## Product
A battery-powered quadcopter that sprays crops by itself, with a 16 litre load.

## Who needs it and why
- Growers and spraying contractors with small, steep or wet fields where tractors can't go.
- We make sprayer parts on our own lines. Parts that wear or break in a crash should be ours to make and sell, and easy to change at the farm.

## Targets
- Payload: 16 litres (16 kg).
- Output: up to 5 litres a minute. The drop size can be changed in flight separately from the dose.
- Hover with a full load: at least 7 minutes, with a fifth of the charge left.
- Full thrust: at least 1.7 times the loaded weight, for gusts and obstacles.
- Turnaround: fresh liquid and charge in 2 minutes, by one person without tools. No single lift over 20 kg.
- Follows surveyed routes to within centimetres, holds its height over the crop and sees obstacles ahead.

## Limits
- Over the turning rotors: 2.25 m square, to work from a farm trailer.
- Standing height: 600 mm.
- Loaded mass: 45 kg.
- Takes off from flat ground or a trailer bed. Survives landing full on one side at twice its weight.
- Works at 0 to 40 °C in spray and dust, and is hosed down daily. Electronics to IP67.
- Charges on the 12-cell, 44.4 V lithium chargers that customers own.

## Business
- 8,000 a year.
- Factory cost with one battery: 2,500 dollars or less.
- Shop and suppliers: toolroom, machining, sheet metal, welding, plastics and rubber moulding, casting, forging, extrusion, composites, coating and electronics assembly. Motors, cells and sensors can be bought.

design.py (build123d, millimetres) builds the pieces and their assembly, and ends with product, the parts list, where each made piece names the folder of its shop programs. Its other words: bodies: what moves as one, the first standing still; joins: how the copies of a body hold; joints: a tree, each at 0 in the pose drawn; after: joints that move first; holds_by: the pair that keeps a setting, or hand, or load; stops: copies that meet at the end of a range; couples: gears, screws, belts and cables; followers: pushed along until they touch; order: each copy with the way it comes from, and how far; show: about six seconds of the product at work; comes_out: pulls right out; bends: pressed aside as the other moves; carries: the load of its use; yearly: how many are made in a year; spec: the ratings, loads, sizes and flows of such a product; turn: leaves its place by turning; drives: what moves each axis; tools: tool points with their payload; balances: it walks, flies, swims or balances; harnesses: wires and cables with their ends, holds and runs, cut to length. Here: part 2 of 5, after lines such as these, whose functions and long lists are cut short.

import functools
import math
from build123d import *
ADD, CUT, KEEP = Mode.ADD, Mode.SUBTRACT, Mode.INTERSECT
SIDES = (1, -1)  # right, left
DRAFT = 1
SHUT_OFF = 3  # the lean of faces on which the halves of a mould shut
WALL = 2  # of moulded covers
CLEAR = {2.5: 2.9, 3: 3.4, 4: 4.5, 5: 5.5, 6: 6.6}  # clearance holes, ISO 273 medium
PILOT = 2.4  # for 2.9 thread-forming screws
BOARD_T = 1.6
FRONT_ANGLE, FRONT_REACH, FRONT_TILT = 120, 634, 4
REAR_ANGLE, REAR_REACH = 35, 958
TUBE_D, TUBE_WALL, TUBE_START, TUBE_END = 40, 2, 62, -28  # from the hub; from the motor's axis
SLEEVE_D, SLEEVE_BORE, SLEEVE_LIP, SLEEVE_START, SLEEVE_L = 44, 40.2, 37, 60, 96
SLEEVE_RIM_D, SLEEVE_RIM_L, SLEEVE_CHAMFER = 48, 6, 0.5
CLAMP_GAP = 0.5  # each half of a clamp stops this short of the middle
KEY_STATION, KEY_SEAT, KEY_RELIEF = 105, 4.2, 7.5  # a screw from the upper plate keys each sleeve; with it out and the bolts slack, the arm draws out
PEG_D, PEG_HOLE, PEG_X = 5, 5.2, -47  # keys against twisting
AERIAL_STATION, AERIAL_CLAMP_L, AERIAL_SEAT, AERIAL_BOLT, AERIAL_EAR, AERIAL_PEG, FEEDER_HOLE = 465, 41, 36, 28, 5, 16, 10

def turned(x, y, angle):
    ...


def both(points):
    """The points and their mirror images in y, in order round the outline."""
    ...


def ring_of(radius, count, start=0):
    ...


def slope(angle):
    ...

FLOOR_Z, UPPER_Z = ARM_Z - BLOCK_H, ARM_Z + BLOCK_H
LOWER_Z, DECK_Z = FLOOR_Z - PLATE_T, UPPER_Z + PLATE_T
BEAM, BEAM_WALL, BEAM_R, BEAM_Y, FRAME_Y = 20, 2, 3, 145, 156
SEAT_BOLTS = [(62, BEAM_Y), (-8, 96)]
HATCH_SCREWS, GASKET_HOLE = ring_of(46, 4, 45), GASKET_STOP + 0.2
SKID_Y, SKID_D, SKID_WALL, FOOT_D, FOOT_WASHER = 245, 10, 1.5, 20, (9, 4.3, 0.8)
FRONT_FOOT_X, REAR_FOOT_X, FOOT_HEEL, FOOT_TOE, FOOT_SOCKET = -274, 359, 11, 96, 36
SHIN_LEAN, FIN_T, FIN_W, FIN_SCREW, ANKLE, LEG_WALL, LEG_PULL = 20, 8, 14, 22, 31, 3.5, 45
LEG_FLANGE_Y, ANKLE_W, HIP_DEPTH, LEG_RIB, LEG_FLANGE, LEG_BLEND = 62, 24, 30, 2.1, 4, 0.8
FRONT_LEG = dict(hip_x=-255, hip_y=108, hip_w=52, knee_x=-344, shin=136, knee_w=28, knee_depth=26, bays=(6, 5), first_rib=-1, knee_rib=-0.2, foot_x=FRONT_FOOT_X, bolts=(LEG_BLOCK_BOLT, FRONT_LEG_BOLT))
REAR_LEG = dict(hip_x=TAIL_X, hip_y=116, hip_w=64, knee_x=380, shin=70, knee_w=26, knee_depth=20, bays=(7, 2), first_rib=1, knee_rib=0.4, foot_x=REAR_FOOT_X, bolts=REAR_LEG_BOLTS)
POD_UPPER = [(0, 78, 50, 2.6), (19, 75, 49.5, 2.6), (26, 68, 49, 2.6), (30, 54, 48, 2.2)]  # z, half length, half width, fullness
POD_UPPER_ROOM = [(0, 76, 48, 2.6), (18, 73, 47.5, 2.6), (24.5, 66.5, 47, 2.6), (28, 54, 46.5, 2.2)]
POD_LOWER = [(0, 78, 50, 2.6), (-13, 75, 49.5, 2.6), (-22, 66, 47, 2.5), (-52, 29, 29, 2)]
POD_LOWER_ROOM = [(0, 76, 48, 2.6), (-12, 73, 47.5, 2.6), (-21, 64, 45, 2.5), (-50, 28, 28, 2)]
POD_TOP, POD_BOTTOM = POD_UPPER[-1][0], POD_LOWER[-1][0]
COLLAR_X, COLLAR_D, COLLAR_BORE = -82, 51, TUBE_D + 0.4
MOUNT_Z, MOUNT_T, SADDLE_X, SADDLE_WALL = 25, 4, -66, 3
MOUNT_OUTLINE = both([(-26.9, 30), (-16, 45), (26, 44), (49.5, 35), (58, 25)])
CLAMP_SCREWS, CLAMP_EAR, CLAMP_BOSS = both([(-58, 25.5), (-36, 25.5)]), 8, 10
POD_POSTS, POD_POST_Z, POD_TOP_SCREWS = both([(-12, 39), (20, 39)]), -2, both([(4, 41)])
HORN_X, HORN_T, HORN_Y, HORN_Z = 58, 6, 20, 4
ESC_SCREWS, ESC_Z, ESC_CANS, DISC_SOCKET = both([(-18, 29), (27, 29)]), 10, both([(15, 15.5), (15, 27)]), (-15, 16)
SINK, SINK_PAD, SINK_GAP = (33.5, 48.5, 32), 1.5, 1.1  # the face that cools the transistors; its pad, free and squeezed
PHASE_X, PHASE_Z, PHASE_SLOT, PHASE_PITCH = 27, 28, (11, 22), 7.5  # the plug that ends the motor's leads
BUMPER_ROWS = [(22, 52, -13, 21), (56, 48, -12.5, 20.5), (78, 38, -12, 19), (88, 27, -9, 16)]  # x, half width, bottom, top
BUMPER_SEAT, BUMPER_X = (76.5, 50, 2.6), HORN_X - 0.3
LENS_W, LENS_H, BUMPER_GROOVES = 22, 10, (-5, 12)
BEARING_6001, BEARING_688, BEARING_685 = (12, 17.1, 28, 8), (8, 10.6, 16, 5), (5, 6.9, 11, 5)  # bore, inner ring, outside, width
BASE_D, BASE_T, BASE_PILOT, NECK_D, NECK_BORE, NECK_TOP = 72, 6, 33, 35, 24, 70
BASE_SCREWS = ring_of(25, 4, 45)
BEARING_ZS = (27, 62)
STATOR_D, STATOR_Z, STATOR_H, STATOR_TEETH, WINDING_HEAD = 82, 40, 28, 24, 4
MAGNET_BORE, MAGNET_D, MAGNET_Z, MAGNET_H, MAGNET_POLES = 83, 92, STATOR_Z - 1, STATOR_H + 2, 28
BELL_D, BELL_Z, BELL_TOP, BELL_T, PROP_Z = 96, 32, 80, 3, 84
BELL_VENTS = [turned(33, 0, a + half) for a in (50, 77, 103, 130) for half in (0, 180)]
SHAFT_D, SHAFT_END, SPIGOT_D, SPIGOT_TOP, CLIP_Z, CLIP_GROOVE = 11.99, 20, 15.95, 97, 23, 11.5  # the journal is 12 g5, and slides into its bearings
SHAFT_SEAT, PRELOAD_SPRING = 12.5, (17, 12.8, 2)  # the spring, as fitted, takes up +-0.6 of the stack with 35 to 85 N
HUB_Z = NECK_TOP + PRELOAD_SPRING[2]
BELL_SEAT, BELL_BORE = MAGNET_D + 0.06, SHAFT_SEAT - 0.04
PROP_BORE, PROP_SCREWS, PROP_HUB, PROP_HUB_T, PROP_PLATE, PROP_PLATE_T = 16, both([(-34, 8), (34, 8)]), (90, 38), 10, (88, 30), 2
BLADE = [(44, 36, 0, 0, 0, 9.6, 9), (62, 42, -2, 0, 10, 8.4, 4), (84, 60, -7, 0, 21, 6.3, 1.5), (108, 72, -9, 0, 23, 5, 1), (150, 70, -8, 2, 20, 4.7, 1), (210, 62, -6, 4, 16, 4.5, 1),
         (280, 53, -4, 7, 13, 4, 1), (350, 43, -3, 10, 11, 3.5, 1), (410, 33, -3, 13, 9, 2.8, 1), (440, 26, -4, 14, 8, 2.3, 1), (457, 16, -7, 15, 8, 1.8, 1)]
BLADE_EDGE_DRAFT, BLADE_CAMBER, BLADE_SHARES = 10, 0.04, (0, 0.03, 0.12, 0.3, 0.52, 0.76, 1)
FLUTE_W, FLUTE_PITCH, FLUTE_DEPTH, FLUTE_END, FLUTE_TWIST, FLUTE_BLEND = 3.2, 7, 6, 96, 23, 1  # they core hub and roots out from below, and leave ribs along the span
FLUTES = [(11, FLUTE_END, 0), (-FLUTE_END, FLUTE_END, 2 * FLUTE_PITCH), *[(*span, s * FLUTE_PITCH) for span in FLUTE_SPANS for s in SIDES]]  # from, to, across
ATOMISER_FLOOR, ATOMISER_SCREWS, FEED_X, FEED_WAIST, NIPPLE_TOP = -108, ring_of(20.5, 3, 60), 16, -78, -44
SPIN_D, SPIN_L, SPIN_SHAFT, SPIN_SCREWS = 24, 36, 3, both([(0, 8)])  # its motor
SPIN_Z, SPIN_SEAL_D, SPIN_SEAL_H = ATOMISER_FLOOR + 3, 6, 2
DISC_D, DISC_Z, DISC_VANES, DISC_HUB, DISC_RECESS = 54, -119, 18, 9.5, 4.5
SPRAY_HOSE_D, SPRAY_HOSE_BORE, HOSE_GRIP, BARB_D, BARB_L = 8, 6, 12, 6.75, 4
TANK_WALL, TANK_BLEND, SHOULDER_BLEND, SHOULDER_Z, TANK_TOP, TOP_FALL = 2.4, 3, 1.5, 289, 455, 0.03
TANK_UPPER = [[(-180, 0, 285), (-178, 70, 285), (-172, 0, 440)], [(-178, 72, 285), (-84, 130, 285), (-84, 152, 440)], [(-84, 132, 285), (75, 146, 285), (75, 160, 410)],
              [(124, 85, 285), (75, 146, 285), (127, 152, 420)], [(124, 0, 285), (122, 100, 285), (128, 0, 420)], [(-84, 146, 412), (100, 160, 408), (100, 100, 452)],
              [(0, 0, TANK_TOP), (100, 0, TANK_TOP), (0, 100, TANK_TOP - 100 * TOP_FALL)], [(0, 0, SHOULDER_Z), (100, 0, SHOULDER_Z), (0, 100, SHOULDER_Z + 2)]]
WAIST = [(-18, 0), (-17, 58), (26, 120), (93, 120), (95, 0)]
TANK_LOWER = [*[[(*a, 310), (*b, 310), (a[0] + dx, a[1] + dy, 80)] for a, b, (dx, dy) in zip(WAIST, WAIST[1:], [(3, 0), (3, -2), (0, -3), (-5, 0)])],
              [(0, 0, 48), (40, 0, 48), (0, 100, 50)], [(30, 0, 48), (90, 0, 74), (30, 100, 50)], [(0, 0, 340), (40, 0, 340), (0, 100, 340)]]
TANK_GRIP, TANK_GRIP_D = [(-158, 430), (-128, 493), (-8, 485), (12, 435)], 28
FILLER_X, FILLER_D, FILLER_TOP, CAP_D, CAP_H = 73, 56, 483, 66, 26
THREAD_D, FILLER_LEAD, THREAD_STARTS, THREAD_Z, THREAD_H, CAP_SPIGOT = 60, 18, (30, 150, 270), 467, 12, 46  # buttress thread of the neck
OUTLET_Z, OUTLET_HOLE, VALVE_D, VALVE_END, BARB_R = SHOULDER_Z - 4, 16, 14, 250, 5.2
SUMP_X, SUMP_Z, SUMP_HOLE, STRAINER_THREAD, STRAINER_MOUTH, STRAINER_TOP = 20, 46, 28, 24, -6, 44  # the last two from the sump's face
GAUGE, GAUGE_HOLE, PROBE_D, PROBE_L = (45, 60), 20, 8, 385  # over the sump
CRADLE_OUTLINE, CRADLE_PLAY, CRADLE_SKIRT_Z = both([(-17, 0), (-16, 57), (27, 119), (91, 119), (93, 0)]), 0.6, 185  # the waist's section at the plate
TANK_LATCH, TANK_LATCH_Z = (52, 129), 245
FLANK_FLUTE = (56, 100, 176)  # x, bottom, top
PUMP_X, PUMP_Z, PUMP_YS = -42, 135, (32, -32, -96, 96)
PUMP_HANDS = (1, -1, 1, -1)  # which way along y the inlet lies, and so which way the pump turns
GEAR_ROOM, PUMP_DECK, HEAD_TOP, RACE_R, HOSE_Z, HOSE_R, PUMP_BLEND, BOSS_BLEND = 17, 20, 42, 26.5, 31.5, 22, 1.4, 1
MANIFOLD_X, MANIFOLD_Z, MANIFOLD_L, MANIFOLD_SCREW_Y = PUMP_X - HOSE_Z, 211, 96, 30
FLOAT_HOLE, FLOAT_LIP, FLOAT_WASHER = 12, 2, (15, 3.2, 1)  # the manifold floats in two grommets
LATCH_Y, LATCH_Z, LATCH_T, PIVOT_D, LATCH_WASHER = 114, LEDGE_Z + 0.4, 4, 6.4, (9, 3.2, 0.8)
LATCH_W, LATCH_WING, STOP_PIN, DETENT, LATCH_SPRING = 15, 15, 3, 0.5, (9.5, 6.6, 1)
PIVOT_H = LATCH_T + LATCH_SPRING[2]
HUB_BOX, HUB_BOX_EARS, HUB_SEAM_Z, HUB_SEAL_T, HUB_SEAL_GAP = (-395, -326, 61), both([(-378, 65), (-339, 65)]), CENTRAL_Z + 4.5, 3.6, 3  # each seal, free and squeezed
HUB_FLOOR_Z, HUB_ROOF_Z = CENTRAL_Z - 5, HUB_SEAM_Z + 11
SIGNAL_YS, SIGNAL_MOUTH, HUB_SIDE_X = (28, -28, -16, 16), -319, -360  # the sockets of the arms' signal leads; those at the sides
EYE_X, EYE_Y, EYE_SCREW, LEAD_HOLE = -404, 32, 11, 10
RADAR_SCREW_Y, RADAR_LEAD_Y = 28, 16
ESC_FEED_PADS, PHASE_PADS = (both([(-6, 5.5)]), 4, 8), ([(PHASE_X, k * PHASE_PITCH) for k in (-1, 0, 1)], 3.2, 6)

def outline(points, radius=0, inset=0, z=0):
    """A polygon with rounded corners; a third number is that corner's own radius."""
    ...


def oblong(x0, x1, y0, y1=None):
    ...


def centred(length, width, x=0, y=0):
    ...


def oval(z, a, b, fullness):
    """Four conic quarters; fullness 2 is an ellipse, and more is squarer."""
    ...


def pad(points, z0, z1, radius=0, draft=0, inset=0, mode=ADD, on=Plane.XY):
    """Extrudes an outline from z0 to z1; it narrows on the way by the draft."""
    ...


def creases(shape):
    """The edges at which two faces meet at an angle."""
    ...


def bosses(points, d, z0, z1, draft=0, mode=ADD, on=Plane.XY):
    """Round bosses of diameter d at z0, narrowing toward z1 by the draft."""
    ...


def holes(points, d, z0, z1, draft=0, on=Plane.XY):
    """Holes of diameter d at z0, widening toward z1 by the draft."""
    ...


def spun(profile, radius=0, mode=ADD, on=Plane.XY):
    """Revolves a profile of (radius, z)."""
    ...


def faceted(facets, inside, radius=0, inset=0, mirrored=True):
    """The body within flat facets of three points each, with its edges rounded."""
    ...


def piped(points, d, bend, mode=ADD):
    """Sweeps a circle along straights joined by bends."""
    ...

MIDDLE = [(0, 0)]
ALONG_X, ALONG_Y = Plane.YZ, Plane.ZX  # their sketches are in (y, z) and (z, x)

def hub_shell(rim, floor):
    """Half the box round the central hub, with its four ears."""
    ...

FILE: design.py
def make_hub_lid():
    rim = HUB_SEAM_Z + HUB_SEAL_GAP
    with BuildPart() as lid:
        hub_shell(rim, HUB_ROOF_Z)
        holes(HUB_BOX_EARS, CLEAR[3], rim, rim + 2.5, DRAFT)
    return lid.part


def make_hub_seal():
    """Two lie face to face, on z = 0, and close round the leads and the sockets' barrels."""
    front, rear, side = HUB_BOX
    with BuildPart() as seal:
        pad(oblong(*HUB_BOX), 0, HUB_SEAL_T, 6, inset=-0.5)
        bosses(HUB_BOX_EARS, 10, 0, HUB_SEAL_T)
        pad(oblong(*HUB_BOX), 0, HUB_SEAL_T, 6, inset=2.5, mode=CUT)
        holes(HUB_BOX_EARS, GASKET_HOLE, 0, HUB_SEAL_T)
        for x, d, ys in ((front, 3.2, (-EYE_Y, 0, EYE_Y)), (front, 4.2, (-RADAR_LEAD_Y, RADAR_LEAD_Y)), (rear, 5, SIGNAL_YS), (rear, 5.4, (0,))):
            holes([(y, 0) for y in ys], d, x - 3, x + 3, on=ALONG_X)
        holes([(0, HUB_SIDE_X)], 4, -side - 1, side + 1, on=ALONG_Y)
    return seal.part


# ---------------------------------------------------------------- landing gear
LEG_PLANE = Plane.XY.rotated((-LEG_PULL, 0, 0))  # z is the way the mould opens, y runs down the leg


def on_shin(up, out):
    """(y, z) of a point so far up the shin from the skid's axis, and so far outboard."""
    y, z = turned(out, up, SHIN_LEAN)
    return SKID_Y + y, FOOT_D / 2 + z


def leg_rows(hip_x, hip_y, hip_w, knee_x, shin, knee_w, knee_depth, foot_x, **_):
    """Sections in LEG_PLANE: station, height of the back, middle, width, depth, thickness of the back."""
    back, lean = FIN_T / 2 + LEG_WALL, math.radians(LEG_PULL - SHIN_LEAN)
    sole = (FOOT_D / 2 + back * math.sin(lean)) / math.cos(lean)
    flange, web = LEG_FLANGE / math.cos(math.radians(LEG_PULL)), LEG_WALL / math.cos(lean)
    rows = [((LEG_FLANGE_Y, LOWER_Z), hip_x, hip_w - 10, flange + 1, flange), ((hip_y, LOWER_Z), hip_x, hip_w, HIP_DEPTH, flange), (on_shin(shin, back), knee_x, knee_w, knee_depth, web),
            (on_shin(ANKLE, back), foot_x, ANKLE_W, 16, web), (on_shin(sole, back), foot_x, ANKLE_W, 15, web)]
    return [(*turned(*place, LEG_PULL), *rest) for place, *rest in rows]


def leg_section(station, top, x, width, depth, radius):
    half = width / 2 - depth * slope(2)
    across = Plane(LEG_PLANE.from_local_coords((0, station, 0)), x_dir=(1, 0, 0), z_dir=-LEG_PLANE.y_dir)
    return across * outline([(x - width / 2, top - depth), (x + width / 2, top - depth), (x + half, top, radius), (x - half, top, radius)])


def leg_skin(sizes):
    rows = leg_rows(**sizes)
    with BuildPart() as skin:
        loft([leg_section(*row[:5], 4) for row in rows], ruled=True)
        for (station, top, _, _, depth, _), out in ((rows[0], -1), (rows[-1], 1)):  # draft on both ends
            split(bisect_by=Plane(LEG_PLANE.from_local_coords((0, station, top - depth)), z_dir=LEG_PLANE.y_dir * out + LEG_PLANE.z_dir * slope(SHUT_OFF)), keep=Keep.BOTTOM)
    return skin.part


def rib_face(start, end, way):
    """The drafted face of a rib that looks down the leg (way 1) or up it."""
    out = Vector(start.Y - end.Y, end.X - start.X).normalized() * math.copysign(1, way * (end.X - start.X))
    normal = (end - start).cross(Vector(0, 0, 1) + out * slope(0.5))
    return Plane(LEG_PLANE.location * Plane(start + out * LEG_RIB / 2, z_dir=normal * normal.dot(out)).location)


def leg_bay(bay, rows):
    """The room between two ribs, rounded wherever back, walls and ribs meet."""
    at_end = lambda face: any(abs(face.center().dot(LEG_PLANE.y_dir) - row[0]) < 0.01 for row in (rows[0], rows[-1]))
    mouths = [edge for face in bay.faces() if at_end(face) or face.normal_at().dot(LEG_PLANE.z_dir) < -0.5 for edge in face.edges()]
    return bay.fillet(LEG_BLEND, [edge for edge in bay.edges() if edge not in mouths])


def leg(sizes, side, drilled=True):
    """A channel, open toward the tank; a zigzag of ribs, which starts clear of the nuts' socket, keeps it from twisting."""
    rows = leg_rows(**sizes)
    with BuildPart() as room:
        loft([leg_section(t, top - wall, x, w - 2 * LEG_WALL, depth, 0) for t, top, x, w, depth, wall in rows], ruled=True)
    thigh, shin = sizes["bays"]
    steps = [*range(thigh), thigh + sizes["knee_rib"], *range(thigh + 1, thigh + shin)]  # in bays from the hip: two ribs meet just off the knee
    shares = [(1, k / thigh) if k < thigh else (2, (k - thigh) / shin) for k in steps]
    knots = [[a + (b - a) * share for a, b in zip(rows[row], rows[row + 1])] for row, share in shares]
    knots = [Vector(x + sizes["first_rib"] * (-1) ** k * (w / 2 - LEG_WALL), t, top - depth) for k, (t, top, x, w, depth, _) in enumerate(knots)]
    with BuildPart() as made:
        add(leg_skin(sizes))
        for k, knot in enumerate(knots):
            bay = room.solid()
            for rib, way in ((k - 1, 1), (k, -1)):
                if 0 <= rib < len(knots) - 1:
                    bay = split(bay, rib_face(*knots[rib:rib + 2], way), mode=Mode.PRIVATE).solids().sort_by_distance(LEG_PLANE.from_local_coords(knot))[0]
            add(leg_bay(bay, rows), mode=CUT)
        if drilled:
            holes(sizes["bolts"], CLEAR[5], LOWER_Z, LOWER_Z - LEG_FLANGE - 0.5)
            holes(MIDDLE, CLEAR[4], 0, 10, on=Plane((sizes["foot_x"], *on_shin(FIN_SCREW, 0)), z_dir=(0, *turned(1, 0, SHIN_LEAN))))
        if side < 0:
            mirror(about=Plane.XZ, mode=Mode.REPLACE)
    return made.part


def make_front_right_leg():
    return leg(FRONT_LEG, 1)


def make_front_left_leg():
    return leg(FRONT_LEG, -1)


def make_rear_right_leg():
    return leg(REAR_LEG, 1)


def make_rear_left_leg():
    return leg(REAR_LEG, -1)


def make_foot():
    """z runs along the skid; the tongue, along y, goes up into the leg, and is cored to an I section."""
    r, floor = FOOT_D / 2, FOOT_TOE - FOOT_SOCKET
    with BuildPart() as foot:
        for s in SIDES:
            pad(oblong(-FIN_T / 2, FIN_T / 2, r - 2.5, FIN_SCREW + 7), 0, s * FIN_W / 2, draft=0.5)
            pad(oblong(-1, 1, r - 1, FIN_SCREW + 9), s * 1.2, s * FIN_W / 2, 0.8, -DRAFT, mode=CUT)
            pad([(FIN_SCREW + 4, s * (FIN_W / 2 + 1)), (FIN_SCREW + 8, s * (FIN_W / 2 + 1)), (FIN_SCREW + 8, s * (FIN_W / 2 - 3))], -FIN_T, FIN_T, mode=CUT, on=ALONG_X)  # lead-in
        spun([(7.2, -FOOT_HEEL), (r - 0.3, -FOOT_HEEL, 1.5), (r, 0), (r - 0.8, FOOT_TOE - 14), (7, FOOT_TOE), (SKID_D / 2 + 0.38, FOOT_TOE), (SKID_D / 2 + 0.03, floor), (0, floor), (0, floor - 3), (6.4, floor - 3)])
        bosses([(FIN_SCREW, 0)], 8.5, -2, 2, on=ALONG_X)
        holes([(FIN_SCREW, 0)], CLEAR[4], -FIN_T, FIN_T, on=ALONG_X)
    return foot.part


SKID_ENDS = (FRONT_FOOT_X + FOOT_TOE - FOOT_SOCKET, REAR_FOOT_X - FOOT_TOE + FOOT_SOCKET)


def make_skid():
    with BuildPart() as skid:
        bosses(MIDDLE, SKID_D, *SKID_ENDS, on=ALONG_X)
        holes(MIDDLE, SKID_D - 2 * SKID_WALL, *SKID_ENDS, on=ALONG_X)
    return skid.part


# ---------------------------------------------------------------- arms and pods
def make_front_tube(reach=FRONT_REACH):
    with BuildPart() as tube:
        with BuildSketch(ALONG_X.offset(TUBE_START)):
            Circle(TUBE_D / 2)
            Circle(TUBE_D / 2 - TUBE_WALL, mode=CUT)
        extrude(amount=reach + TUBE_END - TUBE_START)
        holes([(reach + PEG_X, 0)], PEG_HOLE, 0, -TUBE_D)
        holes([(KEY_STATION, 0)], KEY_RELIEF, 0, TUBE_D)
        if reach == REAR_REACH:
            holes([(AERIAL_STATION, 0)], FEEDER_HOLE, -TUBE_D, TUBE_D)
            holes([(AERIAL_STATION + AERIAL_PEG, 0)], PEG_HOLE, -TUBE_D, TUBE_D)
    return tube.part


def make_rear_tube():
    return make_front_tube(REAR_REACH)


SLEEVE_OUTSIDE = [(SLEEVE_D / 2 - 1, 0), (SLEEVE_D / 2, 1), (SLEEVE_D / 2, SLEEVE_L - SLEEVE_RIM_L), (SLEEVE_RIM_D / 2 - SLEEVE_CHAMFER, SLEEVE_L - SLEEVE_RIM_L),
                  (SLEEVE_RIM_D / 2, SLEEVE_L - SLEEVE_RIM_L + SLEEVE_CHAMFER)]
SLEEVE_EDGE = [(SLEEVE_RIM_D / 2, SLEEVE_L - SLEEVE_CHAMFER), (SLEEVE_RIM_D / 2 - SLEEVE_CHAMFER, SLEEVE_L)]
SLEEVE_INSIDE = [(SLEEVE_BORE / 2 + 0.8, SLEEVE_L), (SLEEVE_BORE / 2, SLEEVE_L - 0.8), (SLEEVE_BORE / 2, TUBE_START - SLEEVE_START), (SLEEVE_LIP / 2, TUBE_START - SLEEVE_START), (SLEEVE_LIP / 2, 0)]


def make_root_sleeve():
    with BuildPart() as sleeve:
        spun([*SLEEVE_OUTSIDE, *SLEEVE_EDGE, *SLEEVE_INSIDE])
        holes([(0, KEY_STATION - SLEEVE_START)], KEY_SEAT, 0, SLEEVE_D, on=ALONG_X)
    return sleeve.part


def make_aerial_clamp():
    with BuildPart() as clamp:
        bosses(MIDDLE, TUBE_D + 6, -24, 24, on=ALONG_X)
        pad(centred(AERIAL_CLAMP_L, 80), CLAMP_GAP, AERIAL_SEAT, draft=DRAFT, mode=KEEP)
        pad(centred(16, 2 * AERIAL_BOLT + 12), CLAMP_GAP, AERIAL_EAR, 5, DRAFT)
        bosses(MIDDLE, 31, 10, AERIAL_SEAT, 2)
        holes(MIDDLE, 23.5, AERIAL_SEAT - 3, 10, 2)
        holes(MIDDLE, TUBE_D, -24, 24, on=ALONG_X)
        bosses([(AERIAL_PEG, 0)], PEG_D, TUBE_D / 2 + 0.3, TUBE_D / 2 - TUBE_WALL, 2)
        holes(MIDDLE, 10.2, AERIAL_SEAT, AERIAL_SEAT - 3, DRAFT)
        holes(both([(0, AERIAL_BOLT)]), CLEAR[4], AERIAL_EAR, CLAMP_GAP, DRAFT)
    return clamp.part


def saddle(end, boss_height):
    """Half the clamp round the tube's end, with its four screw bosses."""
    bosses(MIDDLE, TUBE_D + 2 * SADDLE_WALL, SADDLE_X, end, on=ALONG_X)
    pad(oblong(SADDLE_X, end, 40), CLAMP_GAP, 30, draft=1.5, mode=KEEP)
    bosses(CLAMP_SCREWS, 9.4, CLAMP_GAP, boss_height, 1.5)
    for x, y in CLAMP_SCREWS:
        pad(centred(7, 9, x, y - math.copysign(4.5, y)), CLAMP_GAP, boss_height, draft=1.5)


def make_motor_mount(cast=False):
    """cast: as it leaves the die, before its holes are tapped."""
    under = MOUNT_Z - MOUNT_T
    with BuildPart() as bore:
        bosses(MIDDLE, TUBE_D, SADDLE_X - 1, TUBE_END + 2, on=ALONG_X)
        split(bisect_by=Plane((TUBE_END, 0, TUBE_D / 2), z_dir=(1, 0, slope(DRAFT))), keep=Keep.BOTTOM)
    with BuildPart() as mount:
        saddle(TUBE_END + 2, CLAMP_BOSS)
        for s in SIDES:  # ribs from the saddle up to the deck
            loft([outline(oblong(-60, TUBE_END + 2, s * 10, s * 14), z=14), outline(oblong(-42, TUBE_END + 2, s * 10.5, s * 13.5), z=MOUNT_Z - 0.5)], ruled=True)
        loft([outline(oblong(TUBE_END, TUBE_END + 3, 27), z=CLAMP_GAP), outline(oblong(MOUNT_OUTLINE[0][0], TUBE_END + 4, 27.6), z=under)], ruled=True)  # the tube stops on this wall
        add(bore.part, mode=CUT)
        holes(MIDDLE, TUBE_D - 2 * TUBE_WALL, TUBE_END - 1, TUBE_END + 5, on=ALONG_X)
        pad(MOUNT_OUTLINE, under, MOUNT_Z, 5, 2)
        bosses(POD_POSTS, 8.4, under, POD_POST_Z, 1.5)
        bosses(ESC_SCREWS, 7.4, under, ESC_Z, 2)
        for s in SIDES:
            pad(centred(HORN_T + 0.6, 9, HORN_X - HORN_T / 2 - 0.3, s * HORN_Y), under, HORN_Z - 4.5, 1, DRAFT)
        pad(oblong(*SINK), under, ESC_Z + SINK_GAP, 4, 3)
        pad(oblong(*SINK), MOUNT_Z, ESC_Z + SINK_GAP + 3, 5, 3, 2.8, CUT)
        pad(centred(*PHASE_SLOT, PHASE_X), under, MOUNT_Z, 5, -3, mode=CUT)
        holes(MIDDLE, BASE_PILOT + 0.1, under, MOUNT_Z, 2)
        holes(BASE_SCREWS, CLEAR[4], under, MOUNT_Z, 2)
        if not cast:
            holes(CLAMP_SCREWS, 4, CLAMP_GAP, CLAMP_BOSS)
            holes(POD_TOP_SCREWS, 3, under, MOUNT_Z)
            holes([(s * HORN_Y, HORN_Z) for s in SIDES], 3, HORN_X - HORN_T - 1, HORN_X, on=ALONG_X)
            for points, z in ((POD_POSTS, POD_POST_Z), (ESC_SCREWS, ESC_Z)):
                holes(points, 3, z, z + 8)
                holes(points, 2.5, z, z + 10)
    return mount.part


def make_mount_cap():
    with BuildPart() as cap:
        saddle(TUBE_END, CLAMP_EAR)
        holes(MIDDLE, TUBE_D, SADDLE_X - 1, TUBE_END + 1, on=ALONG_X)
        holes(CLAMP_SCREWS, CLEAR[4], CLAMP_EAR, CLAMP_GAP, 2)
        bosses([(PEG_X, 0)], PEG_D, TUBE_D / 2 + 0.3, TUBE_D / 2 - TUBE_WALL, 2)
    return cap.part


def pod_body(rows, inset):
    """Half a pod with its half of the collar round the tube."""
    r, x = COLLAR_D / 2 - inset, COLLAR_X + inset
    with BuildPart() as body:
        spun([(0, x - 1), (r - 2, x), (r, x + 12), (r, -45), (0, -45)], on=ALONG_X)
        split(bisect_by=Plane.XY, keep=Keep.TOP if rows[-1][0] > 0 else Keep.BOTTOM)
        loft([oval(*row) for row in rows], ruled=True)
    return body.part


def pod_openings(depth):
    """For the tube, and for the light and the bumper's bosses."""
    holes(MIDDLE, COLLAR_BORE, COLLAR_X - 2, COLLAR_X + 10, on=ALONG_X)
    pad([(-28, 0), (-27, depth), (27, depth), (28, 0)], HORN_X, 90, mode=CUT, on=ALONG_X)


def make_pod_top():
    with BuildPart() as cover:
        add(pod_body(POD_UPPER, 0))
        add(pod_body(POD_UPPER_ROOM, WALL), mode=CUT)
        pod_openings(HORN_Z + 7)
        bosses(POD_TOP_SCREWS, 7.4, POD_TOP - 1, MOUNT_Z, DRAFT)
        holes(POD_TOP_SCREWS, CLEAR[3], POD_TOP, MOUNT_Z, DRAFT)
        holes(MIDDLE, BASE_D + 1, POD_TOP, POD_TOP - WALL, DRAFT)
    return cover.part


def make_pod_bowl():
    with BuildPart() as room:
        add(pod_body(POD_LOWER_ROOM, WALL))
        fillet(room.edges().group_by(Axis.Z)[0], WALL)
        holes(POD_POSTS, 10, POD_POST_Z, POD_BOTTOM, 0.6)
    with BuildPart() as cover:
        add(pod_body(POD_LOWER, 0))
        add(room.part, mode=CUT)
        pod_openings(HORN_Z - 7)
        holes(POD_POSTS, 6.6, POD_POST_Z - WALL, POD_BOTTOM, 0.6)
        holes(POD_POSTS, CLEAR[3], POD_POST_Z, POD_POST_Z - WALL, DRAFT)
        holes(ATOMISER_SCREWS, CLEAR[3], POD_BOTTOM + WALL, POD_BOTTOM, DRAFT)
        pad(oblong(-12, FEED_X + 8, 8), POD_BOTTOM + WALL, POD_BOTTOM, 6, -DRAFT, mode=CUT)  # for the hose and the leads
    return cover.part

def make_bumper():
    tip, wells = BUMPER_ROWS[-1][0], [(s * HORN_Y, HORN_Z) for s in SIDES]
    section = lambda x, half, low, high, inset=0: ALONG_X * outline(oblong(-half, half, low, high), 6, inset, x)
    seat = BUMPER_X
    with BuildPart() as room:
        loft([section(min(x, tip - WALL), *row, WALL) for x, *row in BUMPER_ROWS], ruled=True)
        extrude(oval(-20, *BUMPER_SEAT), 50, dir=(0, 0, 1))
        holes(wells, 10, seat, tip, 0.6, ALONG_X)
    with BuildPart() as grooves:
        for z in BUMPER_GROOVES:
            pad(centred(120, 1.2, 0, z), BUMPER_ROWS[0][0] + 6, tip + 1, draft=-0.6, on=ALONG_X)
        loft([section(min(x, tip - 0.6), *row, 0.6) for x, *row in BUMPER_ROWS], ruled=True, mode=CUT)
    with BuildPart() as bumper:
        loft([section(*row) for row in BUMPER_ROWS], ruled=True)
        add(room.part, mode=CUT)
        add(grooves.part, mode=CUT)
        holes(wells, 6.6, seat + WALL, tip, 0.6, ALONG_X)
        holes(wells, CLEAR[3], seat, seat + WALL, DRAFT, ALONG_X)
        pad(centred(LENS_W, LENS_H, 0, HORN_Z), tip - WALL, tip, 3, DRAFT, -0.1, CUT, ALONG_X)
    return bumper.part


def make_lens():
    with BuildPart() as lens:
        pad(centred(LENS_W, LENS_H), 0, WALL, 3, DRAFT)
        pad(centred(LENS_W, LENS_H), 0, -1.2, 3, DRAFT, -2.5)
    return lens.part


# ---------------------------------------------------------------- rotor drive
BASE_OUTSIDE = [(NECK_D / 2 - 0.5, NECK_TOP), (NECK_D / 2, NECK_TOP - 0.5), (NECK_D / 2, STATOR_Z)]
SEAT_R, SEAT_W = BEARING_6001[2] / 2 - 0.007, BEARING_6001[3]
BASE_FOOT = MOUNT_Z - 2


def make_motor_base(cast=False):
    """cast: as it leaves the die, before the seats are turned and the holes tapped."""
    top = MOUNT_Z + BASE_T
    flange = [(NECK_D / 2 + 1.6, STATOR_Z), (NECK_D / 2 + 1.9, top, 1.5), (BASE_D / 2 - 0.3, top), (BASE_D / 2, MOUNT_Z), (BASE_PILOT / 2, MOUNT_Z), (BASE_PILOT / 2 - 0.2, BASE_FOOT)]
    low, high = BEARING_ZS[0] + SEAT_W, BEARING_ZS[1]
    with BuildPart() as base:
        if cast:
            spun([(NECK_D / 2 + 0.3, NECK_TOP), (NECK_D / 2 + 0.8, STATOR_Z), *flange, (SEAT_R - 0.3, BASE_FOOT), (SEAT_R - 0.7, low - 0.4), (NECK_BORE / 2 - 0.9, low - 0.4),
                  (NECK_BORE / 2 - 0.3, high + 0.4), (SEAT_R - 0.6, high + 0.4), (SEAT_R - 0.3, NECK_TOP)])
        else:
            spun([*BASE_OUTSIDE, *flange, (SEAT_R + 0.5, BASE_FOOT), (SEAT_R, BASE_FOOT + 0.5), (SEAT_R, low), (NECK_BORE / 2, low), (NECK_BORE / 2, high), (SEAT_R, high),
                  (SEAT_R, NECK_TOP - 0.5), (SEAT_R + 0.5, NECK_TOP)])  # seats for 6001 bearings
            holes(BASE_SCREWS, 4, MOUNT_Z, top)
        for s in SIDES:  # for the phase plug, and a drain
            pad(centred(*PHASE_SLOT, s * PHASE_X), MOUNT_Z, top, 5, -2, mode=CUT)
    return base.part


def make_motor_bell(cast=False):
    """cast: as it leaves the die, before the bores are turned and the holes tapped."""
    r, under, shoulder = BELL_D / 2, BELL_TOP - BELL_T, MAGNET_Z + MAGNET_H
    seat, bore = BELL_SEAT / 2, BELL_BORE / 2
    outside = [(r, BELL_Z), (r - 0.5, BELL_TOP - 4), (r - 4, BELL_TOP), (13, BELL_TOP), (12.5, PROP_Z)]
    hub = HUB_Z - (0.5 if cast else 0)
    inside = [(8.8, hub), (9.1, under, 1), (r - 5, under), (r - 3.4, under - 2), (r - 3.1, shoulder)]
    with BuildPart() as bell:
        if cast:
            spun([*outside, (bore - 0.8, PROP_Z), (bore - 0.3, hub), *inside, (seat - 0.9, shoulder), (seat - 0.3, BELL_Z)])
        else:
            spun([*outside, (bore + 0.5, PROP_Z), (bore, PROP_Z - 0.5), (bore, hub), *inside, (seat, shoulder), (seat, BELL_Z + 0.5), (seat + 0.5, BELL_Z)])
        bosses(PROP_SCREWS, 10, BELL_TOP, PROP_Z, 3)
        bosses(PROP_SCREWS, 9, under, under - 2, 3)
        holes(BELL_VENTS, 11, under, BELL_TOP, 3)
        if not cast:
            holes(PROP_SCREWS, 4, under - 2, PROP_Z)
    return bell.part


CLIP_SLOT = (CLIP_Z - 0.1, CLIP_Z + 1)  # groove to DIN 471
ROTOR_SHAFT = [(SHAFT_D / 2 - 0.5, SHAFT_END), (SHAFT_D / 2, SHAFT_END + 0.8), (SHAFT_D / 2, HUB_Z - 0.8), (SHAFT_SEAT / 2, HUB_Z), (SHAFT_SEAT / 2, PROP_Z),
               (SPIGOT_D / 2, PROP_Z), (SPIGOT_D / 2, SPIGOT_TOP - 1), (SPIGOT_D / 2 - 1, SPIGOT_TOP)]


def make_rotor_shaft():
    """Its head centres the propeller and takes the thrust from the bell."""
    with BuildPart() as shaft:
        spun([(0, SHAFT_END), *ROTOR_SHAFT, (0, SPIGOT_TOP)])
        spun(oblong(CLIP_GROOVE / 2, SHAFT_D, *CLIP_SLOT), mode=CUT)
    return shaft.part


THRUST_SLEEVE = (16, BEARING_6001[0] + 0.1, BEARING_ZS[0] - CLIP_SLOT[1])  # outside, bore, length


def ring(outside, bore, length):
    with BuildPart() as made:
        with BuildSketch():
            Circle(outside / 2)
            Circle(bore / 2, mode=CUT)
        extrude(amount=length)
    return made.part


def make_thrust_sleeve():
    return ring(*THRUST_SLEEVE)


def make_stator():
    with BuildPart() as stator:
        with BuildSketch(Plane.XY.offset(STATOR_Z)):
            Circle(STATOR_D / 2)
            with PolarLocations(STATOR_D / 2, STATOR_TEETH):
                Rectangle(5, 2, mode=CUT)
            Circle(NECK_D / 2 + 0.02, mode=CUT)
        extrude(amount=STATOR_H)
        spun(oblong(23, STATOR_D / 2 - 3, STATOR_Z - WINDING_HEAD, STATOR_Z + STATOR_H + WINDING_HEAD), 3)  # windings
    return stator.part


PHASE_WAY, PHASE_NOSE = centred(*PHASE_SLOT, PHASE_X), ESC_Z + 8


def make_phase_plug():
    """It is bonded into the motor base's slot, which it shuts; its ribbed nose seals in the socket."""
    with BuildPart() as plug:
        pad(PHASE_WAY, MOUNT_Z, PHASE_Z, 5, -2, 0.03)
        pad(PHASE_WAY, MOUNT_Z, PHASE_NOSE + 0.3, 5, inset=1.22)
        bosses(PHASE_PADS[0], 4, PHASE_NOSE + 0.3, ESC_Z + 1.5)
    return plug.part


def make_phase_socket():
    with BuildPart() as socket:
        pad(PHASE_WAY, ESC_Z, PHASE_NOSE + 2.5, 5, inset=0.2)
        bosses(PHASE_PADS[0], PHASE_PADS[1] - 0.2, ESC_Z, ESC_Z - BOARD_T)
        pad(PHASE_WAY, PHASE_NOSE, MOUNT_Z, 5, inset=1.2, mode=CUT)
        holes(PHASE_PADS[0], 4.02, ESC_Z + 1, PHASE_NOSE)
    return socket.part


def make_magnet_ring():
    with BuildPart() as magnets:
        with BuildSketch(Plane.XY.offset(MAGNET_Z)):
            Circle(MAGNET_D / 2)
            Circle(MAGNET_BORE / 2, mode=CUT)
            with PolarLocations(MAGNET_BORE / 2, MAGNET_POLES):
                Rectangle(5, 1.5, mode=CUT)
        extrude(amount=MAGNET_H)
    return magnets.part


def blade_point(row, share, face):
    """A point of a blade's section, share of the chord behind the leading edge; face: 1 the back, -1 the underside, 0 between."""
    radius, chord, sweep, rise, angle, thick, edge = row
    y = sweep + (chord - abs(face) * edge * slope(BLADE_EDGE_DRAFT)) * (0.5 - share)
    fullness = 2.6 * math.sqrt(share) * (1 - share)
    camber = BLADE_CAMBER * chord * min(angle / 10, 1) * (4 * share * (1 - share) - 0.5)
    return Vector(radius, y, PROP_HUB_T / 2 + rise + (y - sweep) * slope(angle) + camber + face * (edge + (thick - edge) * fullness) / 2)


def blade_section(row):
    back, under = ([blade_point(row, share, face) for share in BLADE_SHARES] for face in SIDES)
    curves = [Edge.make_spline(points, parameters=list(range(len(points)))) for points in (back, under[::-1])]
    trailing, leading = Edge.make_three_point_arc(back[-1], blade_point(row, 1, 0), under[-1]), Edge.make_three_point_arc(under[0], blade_point(row, 0, 0), back[0])
    return Face(Wire([curves[0], trailing, curves[1], leading]))


def blade_flute(start, end, y):
    """Its floor is level in the hub, and twists with the blade until it runs out of the underside."""
    knee, rise, mouth, top = PROP_HUB[0] / 2, y * slope(FLUTE_TWIST), -2, 2 * PROP_HUB_T
    floor = [(-FLUTE_END, FLUTE_DEPTH - rise), (-knee, FLUTE_DEPTH, 40), (knee, FLUTE_DEPTH, 40), (FLUTE_END, FLUTE_DEPTH + rise)]
    with BuildPart() as flute:
        pad(oblong(start, end, y - FLUTE_W / 2, y + FLUTE_W / 2), mouth, top, FLUTE_W / 2, DRAFT)
        pad([*floor, (FLUTE_END, top), (-FLUTE_END, top)], -PROP_HUB[1], PROP_HUB[1], mode=CUT, on=Plane.XZ)
        fillet(creases(flute.part).filter_by_position(Axis.Z, mouth + 1, top), FLUTE_BLEND)
    return flute.part


@functools.cache
def make_propeller_ccw():
    """Each root leaves the hub with nearly its full section, and thins into the aerofoil."""
    with BuildPart() as propeller:
        blade = loft([blade_section(row) for row in BLADE])
        add(blade, rotation=(0, 0, 180))
        for z in (0, PROP_HUB_T):
            pad(centred(*PROP_HUB), PROP_HUB_T / 2, z, 2, 2)
        flutes = [blade_flute(*row) for row in FLUTES]
        for angle in (0, 180):
            add(flutes, rotation=(0, 0, angle), mode=CUT)
        holes(MIDDLE, PROP_BORE, PROP_HUB_T, 0)
        holes(PROP_SCREWS, 4.2, PROP_HUB_T, 0, 0.6)
    return propeller.part


def make_propeller_cw():
    with BuildPart() as propeller:
        add(make_propeller_ccw())
        mirror(about=Plane.XZ, mode=Mode.REPLACE)
    return propeller.part


PROP_PLATE_R, PROP_PLATE_HOLES = 8, {PROP_BORE + 0.3: MIDDLE, CLEAR[4]: PROP_SCREWS}


def make_propeller_plate():
    with BuildPart() as plate:
        pad(centred(*PROP_PLATE), 0, PROP_PLATE_T, PROP_PLATE_R)
        for d, points in PROP_PLATE_HOLES.items():
            holes(points, d, 0, PROP_PLATE_T)
    return plate.part


# ---------------------------------------------------------------- atomiser
def make_atomiser_shell():
    """The motor's cup; the liquid runs down a passage in its wall."""
    waist, feed = POD_BOTTOM - 16, [(FEED_X, 0)]
    with BuildPart() as room:
        spun([(0, POD_BOTTOM), (25.8, POD_BOTTOM), (18.5, waist), (18, SPIN_Z, 1), (0, SPIN_Z)])
        holes(ATOMISER_SCREWS, 6.4, POD_BOTTOM, SPIN_Z, 0.6)
    with BuildPart() as shell:
        spun([(0, POD_BOTTOM), (28, POD_BOTTOM), (27.95, POD_BOTTOM - 1.5), (20.5, waist), (20, ATOMISER_FLOOR, 2), (0, ATOMISER_FLOOR)])
        add(room.part, mode=CUT)
        holes(ATOMISER_SCREWS, PILOT - 0.1, POD_BOTTOM - 8.5, POD_BOTTOM, 0.5)
        bosses(feed, 7.5, SPIN_Z, NIPPLE_TOP - BARB_L, 0.6)
        bosses(feed, BARB_D, NIPPLE_TOP - BARB_L, NIPPLE_TOP, 7)  # barb for a hose of 6 bore
        bosses(feed, 6.4, ATOMISER_FLOOR + 2, ATOMISER_FLOOR - 3, 2)
        for end in (NIPPLE_TOP, ATOMISER_FLOOR - 3):
            holes(feed, 3.4, FEED_WAIST, end, 0.6)
        holes(MIDDLE, SPIN_SEAL_D, SPIN_Z - SPIN_SEAL_H, SPIN_Z, DRAFT)  # for the lip seal 3 x 6 x 2
        holes([*MIDDLE, *SPIN_SCREWS], CLEAR[3], ATOMISER_FLOOR, SPIN_Z, DRAFT)
        holes([turned(15, 0, 120)], 2.5, ATOMISER_FLOOR, SPIN_Z, DRAFT)  # drains the pod
    return shell.part


def make_spray_disc():
    with BuildPart() as disc:
        bosses(MIDDLE, DISC_D, DISC_Z, DISC_Z + 2, 2)
        with BuildSketch(Plane.XY.offset(DISC_Z + 2)):
            with PolarLocations(DISC_D / 2 - 7.5, DISC_VANES):
                Rectangle(14, 1.2)
        extrude(amount=2)
        bosses(MIDDLE, 12.6, DISC_Z + 2, DISC_Z + DISC_RECESS + 2, DRAFT)
        bosses(MIDDLE, 7.6, DISC_Z + DISC_RECESS + 2, DISC_Z + DISC_HUB, DRAFT)
        holes(MIDDLE, 9, DISC_Z + DISC_RECESS, DISC_Z, DRAFT)  # for the nut and its socket
        with BuildSketch(Plane.XY.offset(DISC_Z)):
            Circle(SPIN_SHAFT / 2 - 0.02)
            with Locations((SPIN_SHAFT / 2 + 0.5, 0)):
                Rectangle(2, 4, mode=CUT)  # for the shaft's flat
        extrude(amount=DISC_HUB, mode=CUT)
    return disc.part


def make_disc_cover():
    z = DISC_Z + 4
    with BuildPart() as cover:
        spun([(20.2, z), (DISC_D / 2 - 1, z), (DISC_D / 2 - 1.1, z + 1.2), (21.6, z + 1.2, 0.6), (21.2, z + 5.5), (20, z + 5.5)])
    return cover.part


def make_spin_motor():
    with BuildPart() as motor:
        spun([(SPIN_SHAFT / 2 + 0.02, 0), (SPIN_D / 2, 0, 1), (SPIN_D / 2, SPIN_L, 1), (0, SPIN_L), (0, 10), (SPIN_SHAFT / 2 + 0.02, 10)])
        holes(SPIN_SCREWS, 3, 0, 4)
    return motor.part


def make_shaft_seal():
    """Its back lies on the motor's face, at z = 0, and its lip points down, at the spray. Lip and rim are drawn free."""
    shaft, seat = SPIN_SHAFT / 2, SPIN_SEAL_D / 2 + 0.1
    with BuildPart() as seal:
        spun([(shaft + 0.4, 0), (seat, 0), (seat, -SPIN_SEAL_H), (seat - 0.6, -SPIN_SEAL_H), (seat - 0.6, -0.6), (shaft + 0.7, -0.6), (shaft + 0.2, -1.8), (shaft - 0.15, -1.7)])
    return seal.part


def make_spin_shaft():
    end = DISC_Z - SPIN_Z
    with BuildPart() as shaft:
        bosses(MIDDLE, SPIN_SHAFT, end, 9.9)
        pad(oblong(SPIN_SHAFT / 2 - 0.5, 3, 3), end, end + DISC_HUB, mode=CUT)
    return shaft.part


# ---------------------------------------------------------------- tank
@functools.cache
def tank_top(inset):
    return faceted(TANK_UPPER, (0, 0, 370), 22, inset)


def tank_waist(inset):
    return faceted(TANK_LOWER, (40, 0, 200), 18, inset)


def neck_thread():
    root, tip = FILLER_D / 2, THREAD_D / 2
    ridge = Plane.XZ * outline([(root - 0.5, THREAD_Z - 0.1), (tip, THREAD_Z + 0.4), (tip, THREAD_Z + 1.6), (root - 0.5, THREAD_Z + 2.6)])
    with BuildPart() as thread:
        with BuildLine() as way:
            Helix(FILLER_LEAD, THREAD_H, root, (0, 0, THREAD_Z))
        sweep(ridge, way.wire(), is_frenet=True)
    return [Pos(FILLER_X, 0, 0) * Rot(0, 0, angle) * thread.part for angle in THREAD_STARTS]


GAUGE_PLANE = Plane((*GAUGE, TANK_TOP - TOP_FALL * GAUGE[1]), x_dir=(1, 0, 0), z_dir=(0, TOP_FALL, 1))
LATCH_GROOVE = [(TANK_LATCH[1] + y, TANK_LATCH_Z + z) for y, z in ((-19.5, -0.3), (0, -1), (0, 28), (-19.5, 17))]  # in (y, z)


@functools.cache
def tank_body(inset=0, neck=FILLER_TOP):
    flute = oblong(FLANK_FLUTE[0] - 4, FLANK_FLUTE[0] + 4, *FLANK_FLUTE[1:])
    with BuildPart() as body:
        add(tank_top(inset))
        add(tank_waist(inset))
        fillet(body.edges(Select.NEW), SHOULDER_BLEND + inset)
        piped([(x, 0, z) for x, z in TANK_GRIP], TANK_GRIP_D - 2 * inset, 20)
        fillet(body.edges(Select.NEW), TANK_BLEND + inset)
        bosses([(FILLER_X, 0)], FILLER_D - 2 * inset, TANK_TOP - 20, neck)
        fillet(body.edges(Select.NEW), TANK_BLEND + inset)
        if not inset:
            add(neck_thread())
        bosses([(MANIFOLD_X, 0)], 36 - inset, OUTLET_Z + inset, OUTLET_Z + 12, -30)  # a flat for the outlet valve
        bosses([(SUMP_X, 0)], 40 - 1.5 * inset, SUMP_Z + inset, SUMP_Z + 16, -30)  # and one for the strainer
        for s in SIDES:
            pad([(s * y, z) for y, z in LATCH_GROOVE], 0, 110, 2.5, inset=-inset, mode=CUT, on=ALONG_X)
            pad(flute, s * (WAIST[3][1] - 4.5 - inset), s * WAIST[3][1], 3.5, -45, -0.4 * inset, CUT, Plane.XZ)
    return body.part


def make_tank():
    with BuildPart() as tank:
        add(tank_body())
        add(tank_body(TANK_WALL), mode=CUT)
        holes([(MANIFOLD_X, 0)], OUTLET_HOLE, OUTLET_Z, OUTLET_Z + 5)
        holes([(SUMP_X, 0)], SUMP_HOLE, SUMP_Z, SUMP_Z + 5)
        holes(MIDDLE, GAUGE_HOLE, 1, -5, on=GAUGE_PLANE)
    return tank.part


CAP_SEAL_T, LUG_W, LUG_ANGLE = 2, 12, 60  # shut, a lug stands so many degrees from its thread's lower end
CAP_FLOOR = FILLER_TOP + CAP_SEAL_T - 0.3


def cap_windows():
    """Over each lug. The three lugs stand level, one for each start of the neck's thread, and slope as it does."""
    rise, windows = FILLER_LEAD / (math.pi * THREAD_D), []
    for angle in THREAD_STARTS:
        level = Plane.XY.rotated((0, 0, angle + LUG_ANGLE)).offset(THREAD_Z - CAP_FLOOR + FILLER_LEAD * LUG_ANGLE / 360)
        flank = Plane(level.origin, x_dir=level.x_dir, z_dir=level.z_dir - level.y_dir * rise)
        with BuildPart() as window:
            pad(oblong(FILLER_D / 2 + 0.3, THREAD_D / 2 + 0.6, LUG_W / 2), -1, CAP_H, draft=-0.6, on=level)
            split(bisect_by=flank, keep=Keep.TOP)
        with BuildPart() as lug:
            pad(oblong(FILLER_D / 2 + 0.3, THREAD_D / 2 + 1.3, LUG_W / 2), 1, -4, draft=DRAFT, on=level)
            split(bisect_by=flank.offset(-2.8), keep=Keep.TOP)
        windows.append((lug.part, window.part))
    return windows


def make_tank_cap():
    r, bore, spigot, top, windows = CAP_D / 2, THREAD_D / 2 + 0.3, CAP_SPIGOT / 2, 2.5, cap_windows()
    with BuildPart() as cap:
        spun([(bore + 0.25, top - CAP_H), (r + 0.4, top - CAP_H), (r, top, 1.5), (0, top), (0, 0), (spigot - 1.8, 0), (spigot - 1.7, -3), (spigot, -3), (spigot, 0), (bore, 0)])
        bosses(ring_of(r + 0.6, 12, 15), 5, top - CAP_H, -1, 2)  # grip ribs
        for lug, window in windows:
            add(lug)
            add(window, mode=CUT)
        holes(MIDDLE, 6, 0, top)
    return cap.part


CAP_SEAL = (FILLER_D + 0.4, CAP_SPIGOT - 1, CAP_SEAL_T)


def make_cap_seal():
    return ring(*CAP_SEAL)


def make_vent(bore=3.6):
    with BuildPart() as vent:
        spun([(bore / 2, -3), (3, -3), (3, 2.5), (6, 2.5), (5, 4.5), (bore / 2, 4.5)])
    return vent.part


def make_outlet_valve():
    r, groove = VALVE_D / 2, VALVE_END + 6
    with BuildPart() as valve:
        spun([(4, VALVE_END), (r - 2, VALVE_END), (r, VALVE_END + 3.5), (r, groove - 1.3), (r - 1.4, groove - 1.3), (r - 1.4, groove + 1.3), (r, groove + 1.3), (r, OUTLET_Z - 3), (15, OUTLET_Z - 3),
              (15, OUTLET_Z), (OUTLET_HOLE / 2 - 0.1, OUTLET_Z), (OUTLET_HOLE / 2 - 0.1, OUTLET_Z + 4), (BARB_R, OUTLET_Z + 4), (BARB_R, OUTLET_Z + 18), (4, OUTLET_Z + 18)])
    return valve.part


def make_level_gauge():
    """Its probe reaches down into the sump. Its flange lies on z = 0; the screw cap over its cell is drawn as one with it"""
    with BuildPart() as gauge:
        spun([(0, -PROBE_L), (PROBE_D / 2, -PROBE_L, 1), (PROBE_D / 2, -10), (GAUGE_HOLE / 2 - 0.1, -10, 1), (GAUGE_HOLE / 2 - 0.1, 0), (16, 0), (15.5, 2), (13, 2), (12.5, 7, 1), (0, 7)])
    return gauge.part


def make_dip_hose():
    """Held at both ends, it keeps its bow."""
    way = [(MANIFOLD_X, 0, OUTLET_Z + 4), (MANIFOLD_X, 0, 360), (SUMP_X, 0, 360), (SUMP_X, 0, SUMP_Z + STRAINER_TOP)]
    with BuildPart() as hose:
        piped(way, 13, 40)
        piped(way, 10, 40, CUT)
    return hose.part


def make_strainer_housing():
    """Its flange is welded under the sump, on z = 0; the liquid comes in by two windows."""
    r, mouth = SUMP_HOLE / 2 - 0.1, STRAINER_THREAD / 2
    with BuildPart() as housing:
        spun([(mouth, STRAINER_MOUTH), (18, STRAINER_MOUTH), (18, 0), (r, 0), (r, STRAINER_TOP, 2), (BARB_R, STRAINER_TOP), (BARB_R, STRAINER_TOP + 14), (4, STRAINER_TOP + 14),
              (4, STRAINER_TOP - 3), (mouth, STRAINER_TOP - 3)])
        pad(oblong(-7, 7, 3, STRAINER_TOP - 8), -SUMP_HOLE, SUMP_HOLE, 2, mode=CUT, on=Plane.XZ)
    return housing.part


def make_strainer():
    """It screws out from below for cleaning, which also drains the tank."""
    with BuildPart() as strainer:
        with BuildSketch(Plane.XY.offset(STRAINER_MOUTH)):
            RegularPolygon(15, 6, major_radius=False)
        extrude(amount=-4)
        bosses(MIDDLE, STRAINER_THREAD, STRAINER_MOUTH, 1)
        bosses(MIDDLE, 19, 1, STRAINER_TOP - 3.1)
        holes(MIDDLE, 17, STRAINER_MOUTH, STRAINER_TOP)
        pad(oblong(-4, 4, 3, STRAINER_TOP - 8), -SUMP_HOLE, SUMP_HOLE, 2, mode=CUT, on=Plane.XZ)
    return strainer.part


def latch_post(at, height):
    """On a plane at its foot, with the latch's tongue toward -y. The latch turns on the boss, clicks onto two ridges, and meets the pin when shut and when open."""
    pin = (LATCH_W + STOP_PIN) / 2
    bosses(MIDDLE, 14.4, height, 0, -0.6, on=at)
    pad(oblong(4, math.hypot(pin, pin) + 1.7, 1.7), height - 0.5, 0, 1.6, -0.5, on=at.rotated((0, 0, 45)))
    bosses([(pin, pin)], STOP_PIN, height - 0.5, height + LATCH_T - 1, DRAFT, on=at)
    holes(MIDDLE, 9.4, height - 3, 0, 0.6, at)
    for s in SIDES:
        ridge = oblong(s * 2.5, s * 6.6, 1.1)
        pad(ridge, height, height + DETENT, draft=60, on=at)
    for end in (height - 7, height + PIVOT_H):  # the screw tightens on the end of the boss
        bosses(MIDDLE, PIVOT_D, height - 1, end, 0.6, on=at)
    holes(MIDDLE, PILOT - 0.1, height - 5.2, height + PIVOT_H, 0.5, at)


TANK_POSTS = [Plane((TANK_LATCH[0], s * TANK_LATCH[1], FLOOR_Z), x_dir=(s, 0, 0), z_dir=(0, 0, 1)) for s in SIDES]


CRADLE_NOTCH = [(TANK_LATCH[0] + x, z) for x, z in ((-23, SHOULDER_Z + 9), (-20, TANK_LATCH_Z - 1), (20, TANK_LATCH_Z - 1), (23, SHOULDER_Z + 9))]  # for the latches' tongues


def make_tank_seat():
    """A collar and a skirt that follow the tank's waist, and guide it over 100 mm."""
    with BuildPart() as seat:
        add(tank_waist(-CRADLE_PLAY - 2.8))
        pad(centred(400, 400), CRADLE_SKIRT_Z, FLOOR_Z, mode=KEEP)
        collar = pad(CRADLE_OUTLINE, FLOOR_Z, SHOULDER_Z + 2.6, 18, 0.5, -5.4)
        for x, y in both(SEAT_BOLTS):
            pad(oblong(x - 26, x + 9, y - math.copysign(30, y), y + math.copysign(8, y)) if x > 0 else oblong(x - 8, x + 26, y - 8, y + 8), FLOOR_Z, FLOOR_Z + 4, 4, DRAFT)
        fillet([edge for edge in seat.edges().filter_by_position(Axis.Z, FLOOR_Z + 3.99, FLOOR_Z + 4.01) if collar.distance_to(edge @ 0.5) < 0.01], 1.5)  # the feet's roots
        add(tank_waist(-CRADLE_PLAY), mode=CUT)
        pad(CRADLE_OUTLINE, SHOULDER_Z - 12, SHOULDER_Z + 3, 18, -14, mode=CUT)  # lead-in
        pad([(-150, SHOULDER_Z + 3), (0, SHOULDER_Z), (150, SHOULDER_Z + 3)], -50, 150, mode=CUT, on=ALONG_X)  # the rim follows the tank's shoulder
        pad(CRADLE_NOTCH, -FRAME_Y, FRAME_Y, 3, mode=CUT, on=Plane.XZ)
        for post in TANK_POSTS:
            latch_post(post, TANK_LATCH_Z - FLOOR_Z)
        holes(both(SEAT_BOLTS), CLEAR[5], FLOOR_Z + 4, FLOOR_Z, DRAFT)
        sole = seat.faces().filter_by(Plane.XY).filter_by_position(Axis.Z, FLOOR_Z - 0.01, FLOOR_Z + 0.01)[0]
        fillet(sole.inner_wires().sort_by(SortBy.LENGTH)[-1].edges(), 0.6)  # the skirt's root, as far as the plate's hole leaves room
    return seat.part


def make_tank_pad():
    with BuildPart() as foot:
        spun([(0, 0), (10, 0), (7.75, 10, 3), (0, 10)])
    return foot.part


INLET_YS = [y + hand * HOSE_R for y, hand in zip(PUMP_YS, PUMP_HANDS)]
OUTLET_YS = [y - hand * HOSE_R for y, hand in zip(PUMP_YS, PUMP_HANDS)]
PORT_D, PORT_L, PORT_THREAD, GALLERY_D, INLET_TIP = 10, 17, 15, 7.2, -23  # M10 x 1 at each end


def make_manifold(drilled=True):
    """The tank's valve finds its funnel and plugs into its socket, where a pin opens it; a barbed nipple leads to each pump."""
    nipples, posts = [(0, y) for y in INLET_YS], both([(0, MANIFOLD_SCREW_Y)])
    seat, mouth, top = VALVE_END - MANIFOLD_Z - 1, VALVE_END - MANIFOLD_Z + 18, FLOOR_Z + FLOAT_LIP - MANIFOLD_Z
    shoulder = LOWER_Z - FLOAT_LIP - MANIFOLD_Z
    with BuildPart() as manifold:
        bosses(MIDDLE, 14.5, -MANIFOLD_L, MANIFOLD_L, on=ALONG_Y)
        spun([(0, -8.5), (9.4, -8.5, 3), (10, 0), (9.4, mouth), (0, mouth)])
        bosses(nipples, 6.8, 0, INLET_TIP + BARB_L, 0.8)
        bosses(nipples, BARB_D, INLET_TIP + BARB_L, INLET_TIP, 7)
        bosses(posts, FLOAT_HOLE, 0, shoulder, DRAFT)
        bosses(posts, FLOAT_HOLE - 2 * FLOAT_LIP, shoulder, top, 0.5)
        spun([(2, -5), (6.2, -5), (6.7, seat), (7.1, seat), (7.25, mouth - 3), (8.6, mouth), (0, mouth), (0, seat + 4), (1.5, seat + 4)], mode=CUT)
        for s in SIDES:
            holes(MIDDLE, GALLERY_D, s * 4, s * MANIFOLD_L, 0.5, ALONG_Y)
            if drilled:
                holes(MIDDLE, PORT_D, s * (MANIFOLD_L - PORT_L), s * MANIFOLD_L, on=ALONG_Y)
                holes(MIDDLE, PORT_D - 1, s * (MANIFOLD_L - PORT_L - 2), s * MANIFOLD_L, on=ALONG_Y)
        holes(nipples, 3.8, 0, INLET_TIP, 0.5)
        holes(posts, PILOT - 0.2, top - 11.5, top, 0.5)
    return manifold.part


def make_port_plug(length=5):
    with BuildPart() as plug:
        with BuildSketch():
            RegularPolygon(7, 6, major_radius=False)
        extrude(amount=length)
        bosses(MIDDLE, PORT_D, 0, -PORT_THREAD)
    return plug.part
